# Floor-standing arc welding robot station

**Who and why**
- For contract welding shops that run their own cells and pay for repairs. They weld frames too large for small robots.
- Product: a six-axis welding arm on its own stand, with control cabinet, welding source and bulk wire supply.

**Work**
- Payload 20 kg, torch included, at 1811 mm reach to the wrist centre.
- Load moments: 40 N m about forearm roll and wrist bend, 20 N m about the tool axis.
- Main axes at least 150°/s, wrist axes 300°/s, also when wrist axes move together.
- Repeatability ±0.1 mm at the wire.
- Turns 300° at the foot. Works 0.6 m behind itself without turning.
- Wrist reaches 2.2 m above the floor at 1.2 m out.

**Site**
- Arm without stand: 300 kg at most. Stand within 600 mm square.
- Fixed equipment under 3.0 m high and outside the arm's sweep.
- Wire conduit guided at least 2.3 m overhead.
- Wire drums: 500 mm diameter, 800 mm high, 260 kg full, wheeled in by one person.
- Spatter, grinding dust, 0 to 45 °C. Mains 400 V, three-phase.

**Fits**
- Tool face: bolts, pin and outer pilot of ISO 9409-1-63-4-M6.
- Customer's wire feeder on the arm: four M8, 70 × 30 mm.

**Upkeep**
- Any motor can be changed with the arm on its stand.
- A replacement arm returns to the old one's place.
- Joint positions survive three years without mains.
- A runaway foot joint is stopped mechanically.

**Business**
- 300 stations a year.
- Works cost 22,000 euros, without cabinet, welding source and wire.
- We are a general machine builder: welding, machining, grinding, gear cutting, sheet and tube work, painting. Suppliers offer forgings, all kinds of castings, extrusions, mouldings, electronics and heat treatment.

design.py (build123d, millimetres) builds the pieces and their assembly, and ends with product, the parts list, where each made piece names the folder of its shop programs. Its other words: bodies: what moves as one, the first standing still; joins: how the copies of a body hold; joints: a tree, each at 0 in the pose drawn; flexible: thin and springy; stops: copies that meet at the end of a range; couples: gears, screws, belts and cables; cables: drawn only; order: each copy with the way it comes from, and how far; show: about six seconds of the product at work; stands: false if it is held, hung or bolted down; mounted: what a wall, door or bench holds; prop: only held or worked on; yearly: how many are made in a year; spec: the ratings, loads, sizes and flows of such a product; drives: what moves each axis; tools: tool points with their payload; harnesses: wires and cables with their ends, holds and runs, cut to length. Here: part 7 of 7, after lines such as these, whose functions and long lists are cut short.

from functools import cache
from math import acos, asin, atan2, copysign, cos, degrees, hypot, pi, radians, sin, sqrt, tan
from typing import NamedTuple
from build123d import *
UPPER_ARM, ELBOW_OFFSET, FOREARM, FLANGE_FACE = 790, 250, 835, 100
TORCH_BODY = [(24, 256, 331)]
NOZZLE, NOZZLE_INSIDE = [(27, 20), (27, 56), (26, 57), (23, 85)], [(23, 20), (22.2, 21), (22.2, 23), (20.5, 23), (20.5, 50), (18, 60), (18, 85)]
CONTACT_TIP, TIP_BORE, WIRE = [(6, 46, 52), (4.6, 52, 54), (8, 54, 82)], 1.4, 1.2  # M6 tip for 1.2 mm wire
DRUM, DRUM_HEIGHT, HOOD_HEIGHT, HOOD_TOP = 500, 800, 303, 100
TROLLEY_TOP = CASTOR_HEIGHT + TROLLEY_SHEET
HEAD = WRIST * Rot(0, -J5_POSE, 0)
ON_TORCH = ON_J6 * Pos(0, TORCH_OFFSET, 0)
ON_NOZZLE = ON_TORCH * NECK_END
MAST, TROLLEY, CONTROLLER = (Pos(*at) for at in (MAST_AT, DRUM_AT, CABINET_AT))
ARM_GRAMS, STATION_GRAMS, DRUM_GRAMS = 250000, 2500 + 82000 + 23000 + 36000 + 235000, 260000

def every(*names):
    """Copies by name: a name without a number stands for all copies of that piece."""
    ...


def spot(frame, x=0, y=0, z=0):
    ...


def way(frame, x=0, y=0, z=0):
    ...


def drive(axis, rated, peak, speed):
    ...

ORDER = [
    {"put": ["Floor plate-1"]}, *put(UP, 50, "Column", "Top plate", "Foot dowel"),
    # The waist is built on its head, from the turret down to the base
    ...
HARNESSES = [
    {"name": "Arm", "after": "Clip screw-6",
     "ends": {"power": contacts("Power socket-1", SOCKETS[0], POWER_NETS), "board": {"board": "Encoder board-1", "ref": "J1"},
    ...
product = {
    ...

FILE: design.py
    # Motor torque x ratio x efficiency (cycloidal 0.8, hypoid 0.65), or the reducer's rating where that is less.
    # The rated torques hold weight and payload; speeding up draws on the peak torques
    "drives": [drive(1, 980, 2450, 195), drive(2, 1160, 3060, 175), drive(3, 412, 1029, 180), drive(4, 105, 300, 360), drive(5, 49, 140, 360), drive(6, 42, 120, 550) | {"with": "J5"}],
    # The torch is part of the payload
    "tools": [{"on": "Tool flange-1", "at": spot(HEAD, FLANGE_FACE), "payload_kg": 20}],
    # The welding wire, a consumable, where it leaves the hood and the contact tip
    "cables": [{"d": WIRE, "finish": "copper", "through": [[link, spot(frame, z=z), way(frame, z=1)] for z in span]} for link, frame, span in (
        ("base", TROLLEY * Pos(0, 0, TROLLEY_TOP + DRUM_HEIGHT + HOOD_HEIGHT), (-2, 95)), ("flange", ON_NOZZLE, (80, 100)))],
    "harnesses": HARNESSES,
    "order": ORDER,
    "show": [{"move": {"J1": 35, "J2": 30, "J3": 12, "J4": 25, "J5": -10, "J6": -40}, "seconds": 1.3},
             {"move": {"J2": 42, "J3": 16, "J5": -4}, "seconds": 0.7},
             {"move": {"J1": 0, "J2": 30, "J3": -2, "J4": 0, "J5": 4, "J6": 0}, "seconds": 1.2, "steady": True},
             {"move": {"J1": -35, "J2": 42, "J3": 16, "J4": -25, "J5": -4, "J6": 40}, "seconds": 1.2, "steady": True},
             {"move": {"J1": -20, "J2": 5, "J3": 25, "J4": -200, "J5": 95, "J6": 200}, "seconds": 1.4},
             {"move": {"J1": 0, "J2": 0, "J3": 0, "J4": 0, "J5": 0, "J6": 0}, "seconds": 1.4}],
    "stands": False,
    "mounted": every("Floor plate", "Mast foot", "Trolley stop"),
    # Shielding gas runs from the torch's rear round the liner and through the diffuser to the nozzle; its valve belongs to the feeder
    "spec": {"grams": ARM_GRAMS + STATION_GRAMS,
             "flows": [{"of": "gas", "bar": 0.5, "in": spot(ON_TORCH, z=TORCH_BODY[0][1] + 3), "out": spot(ON_NOZZLE, 6.5, z=NOZZLE[-1][1] - 4), "bore": 1}]},
}
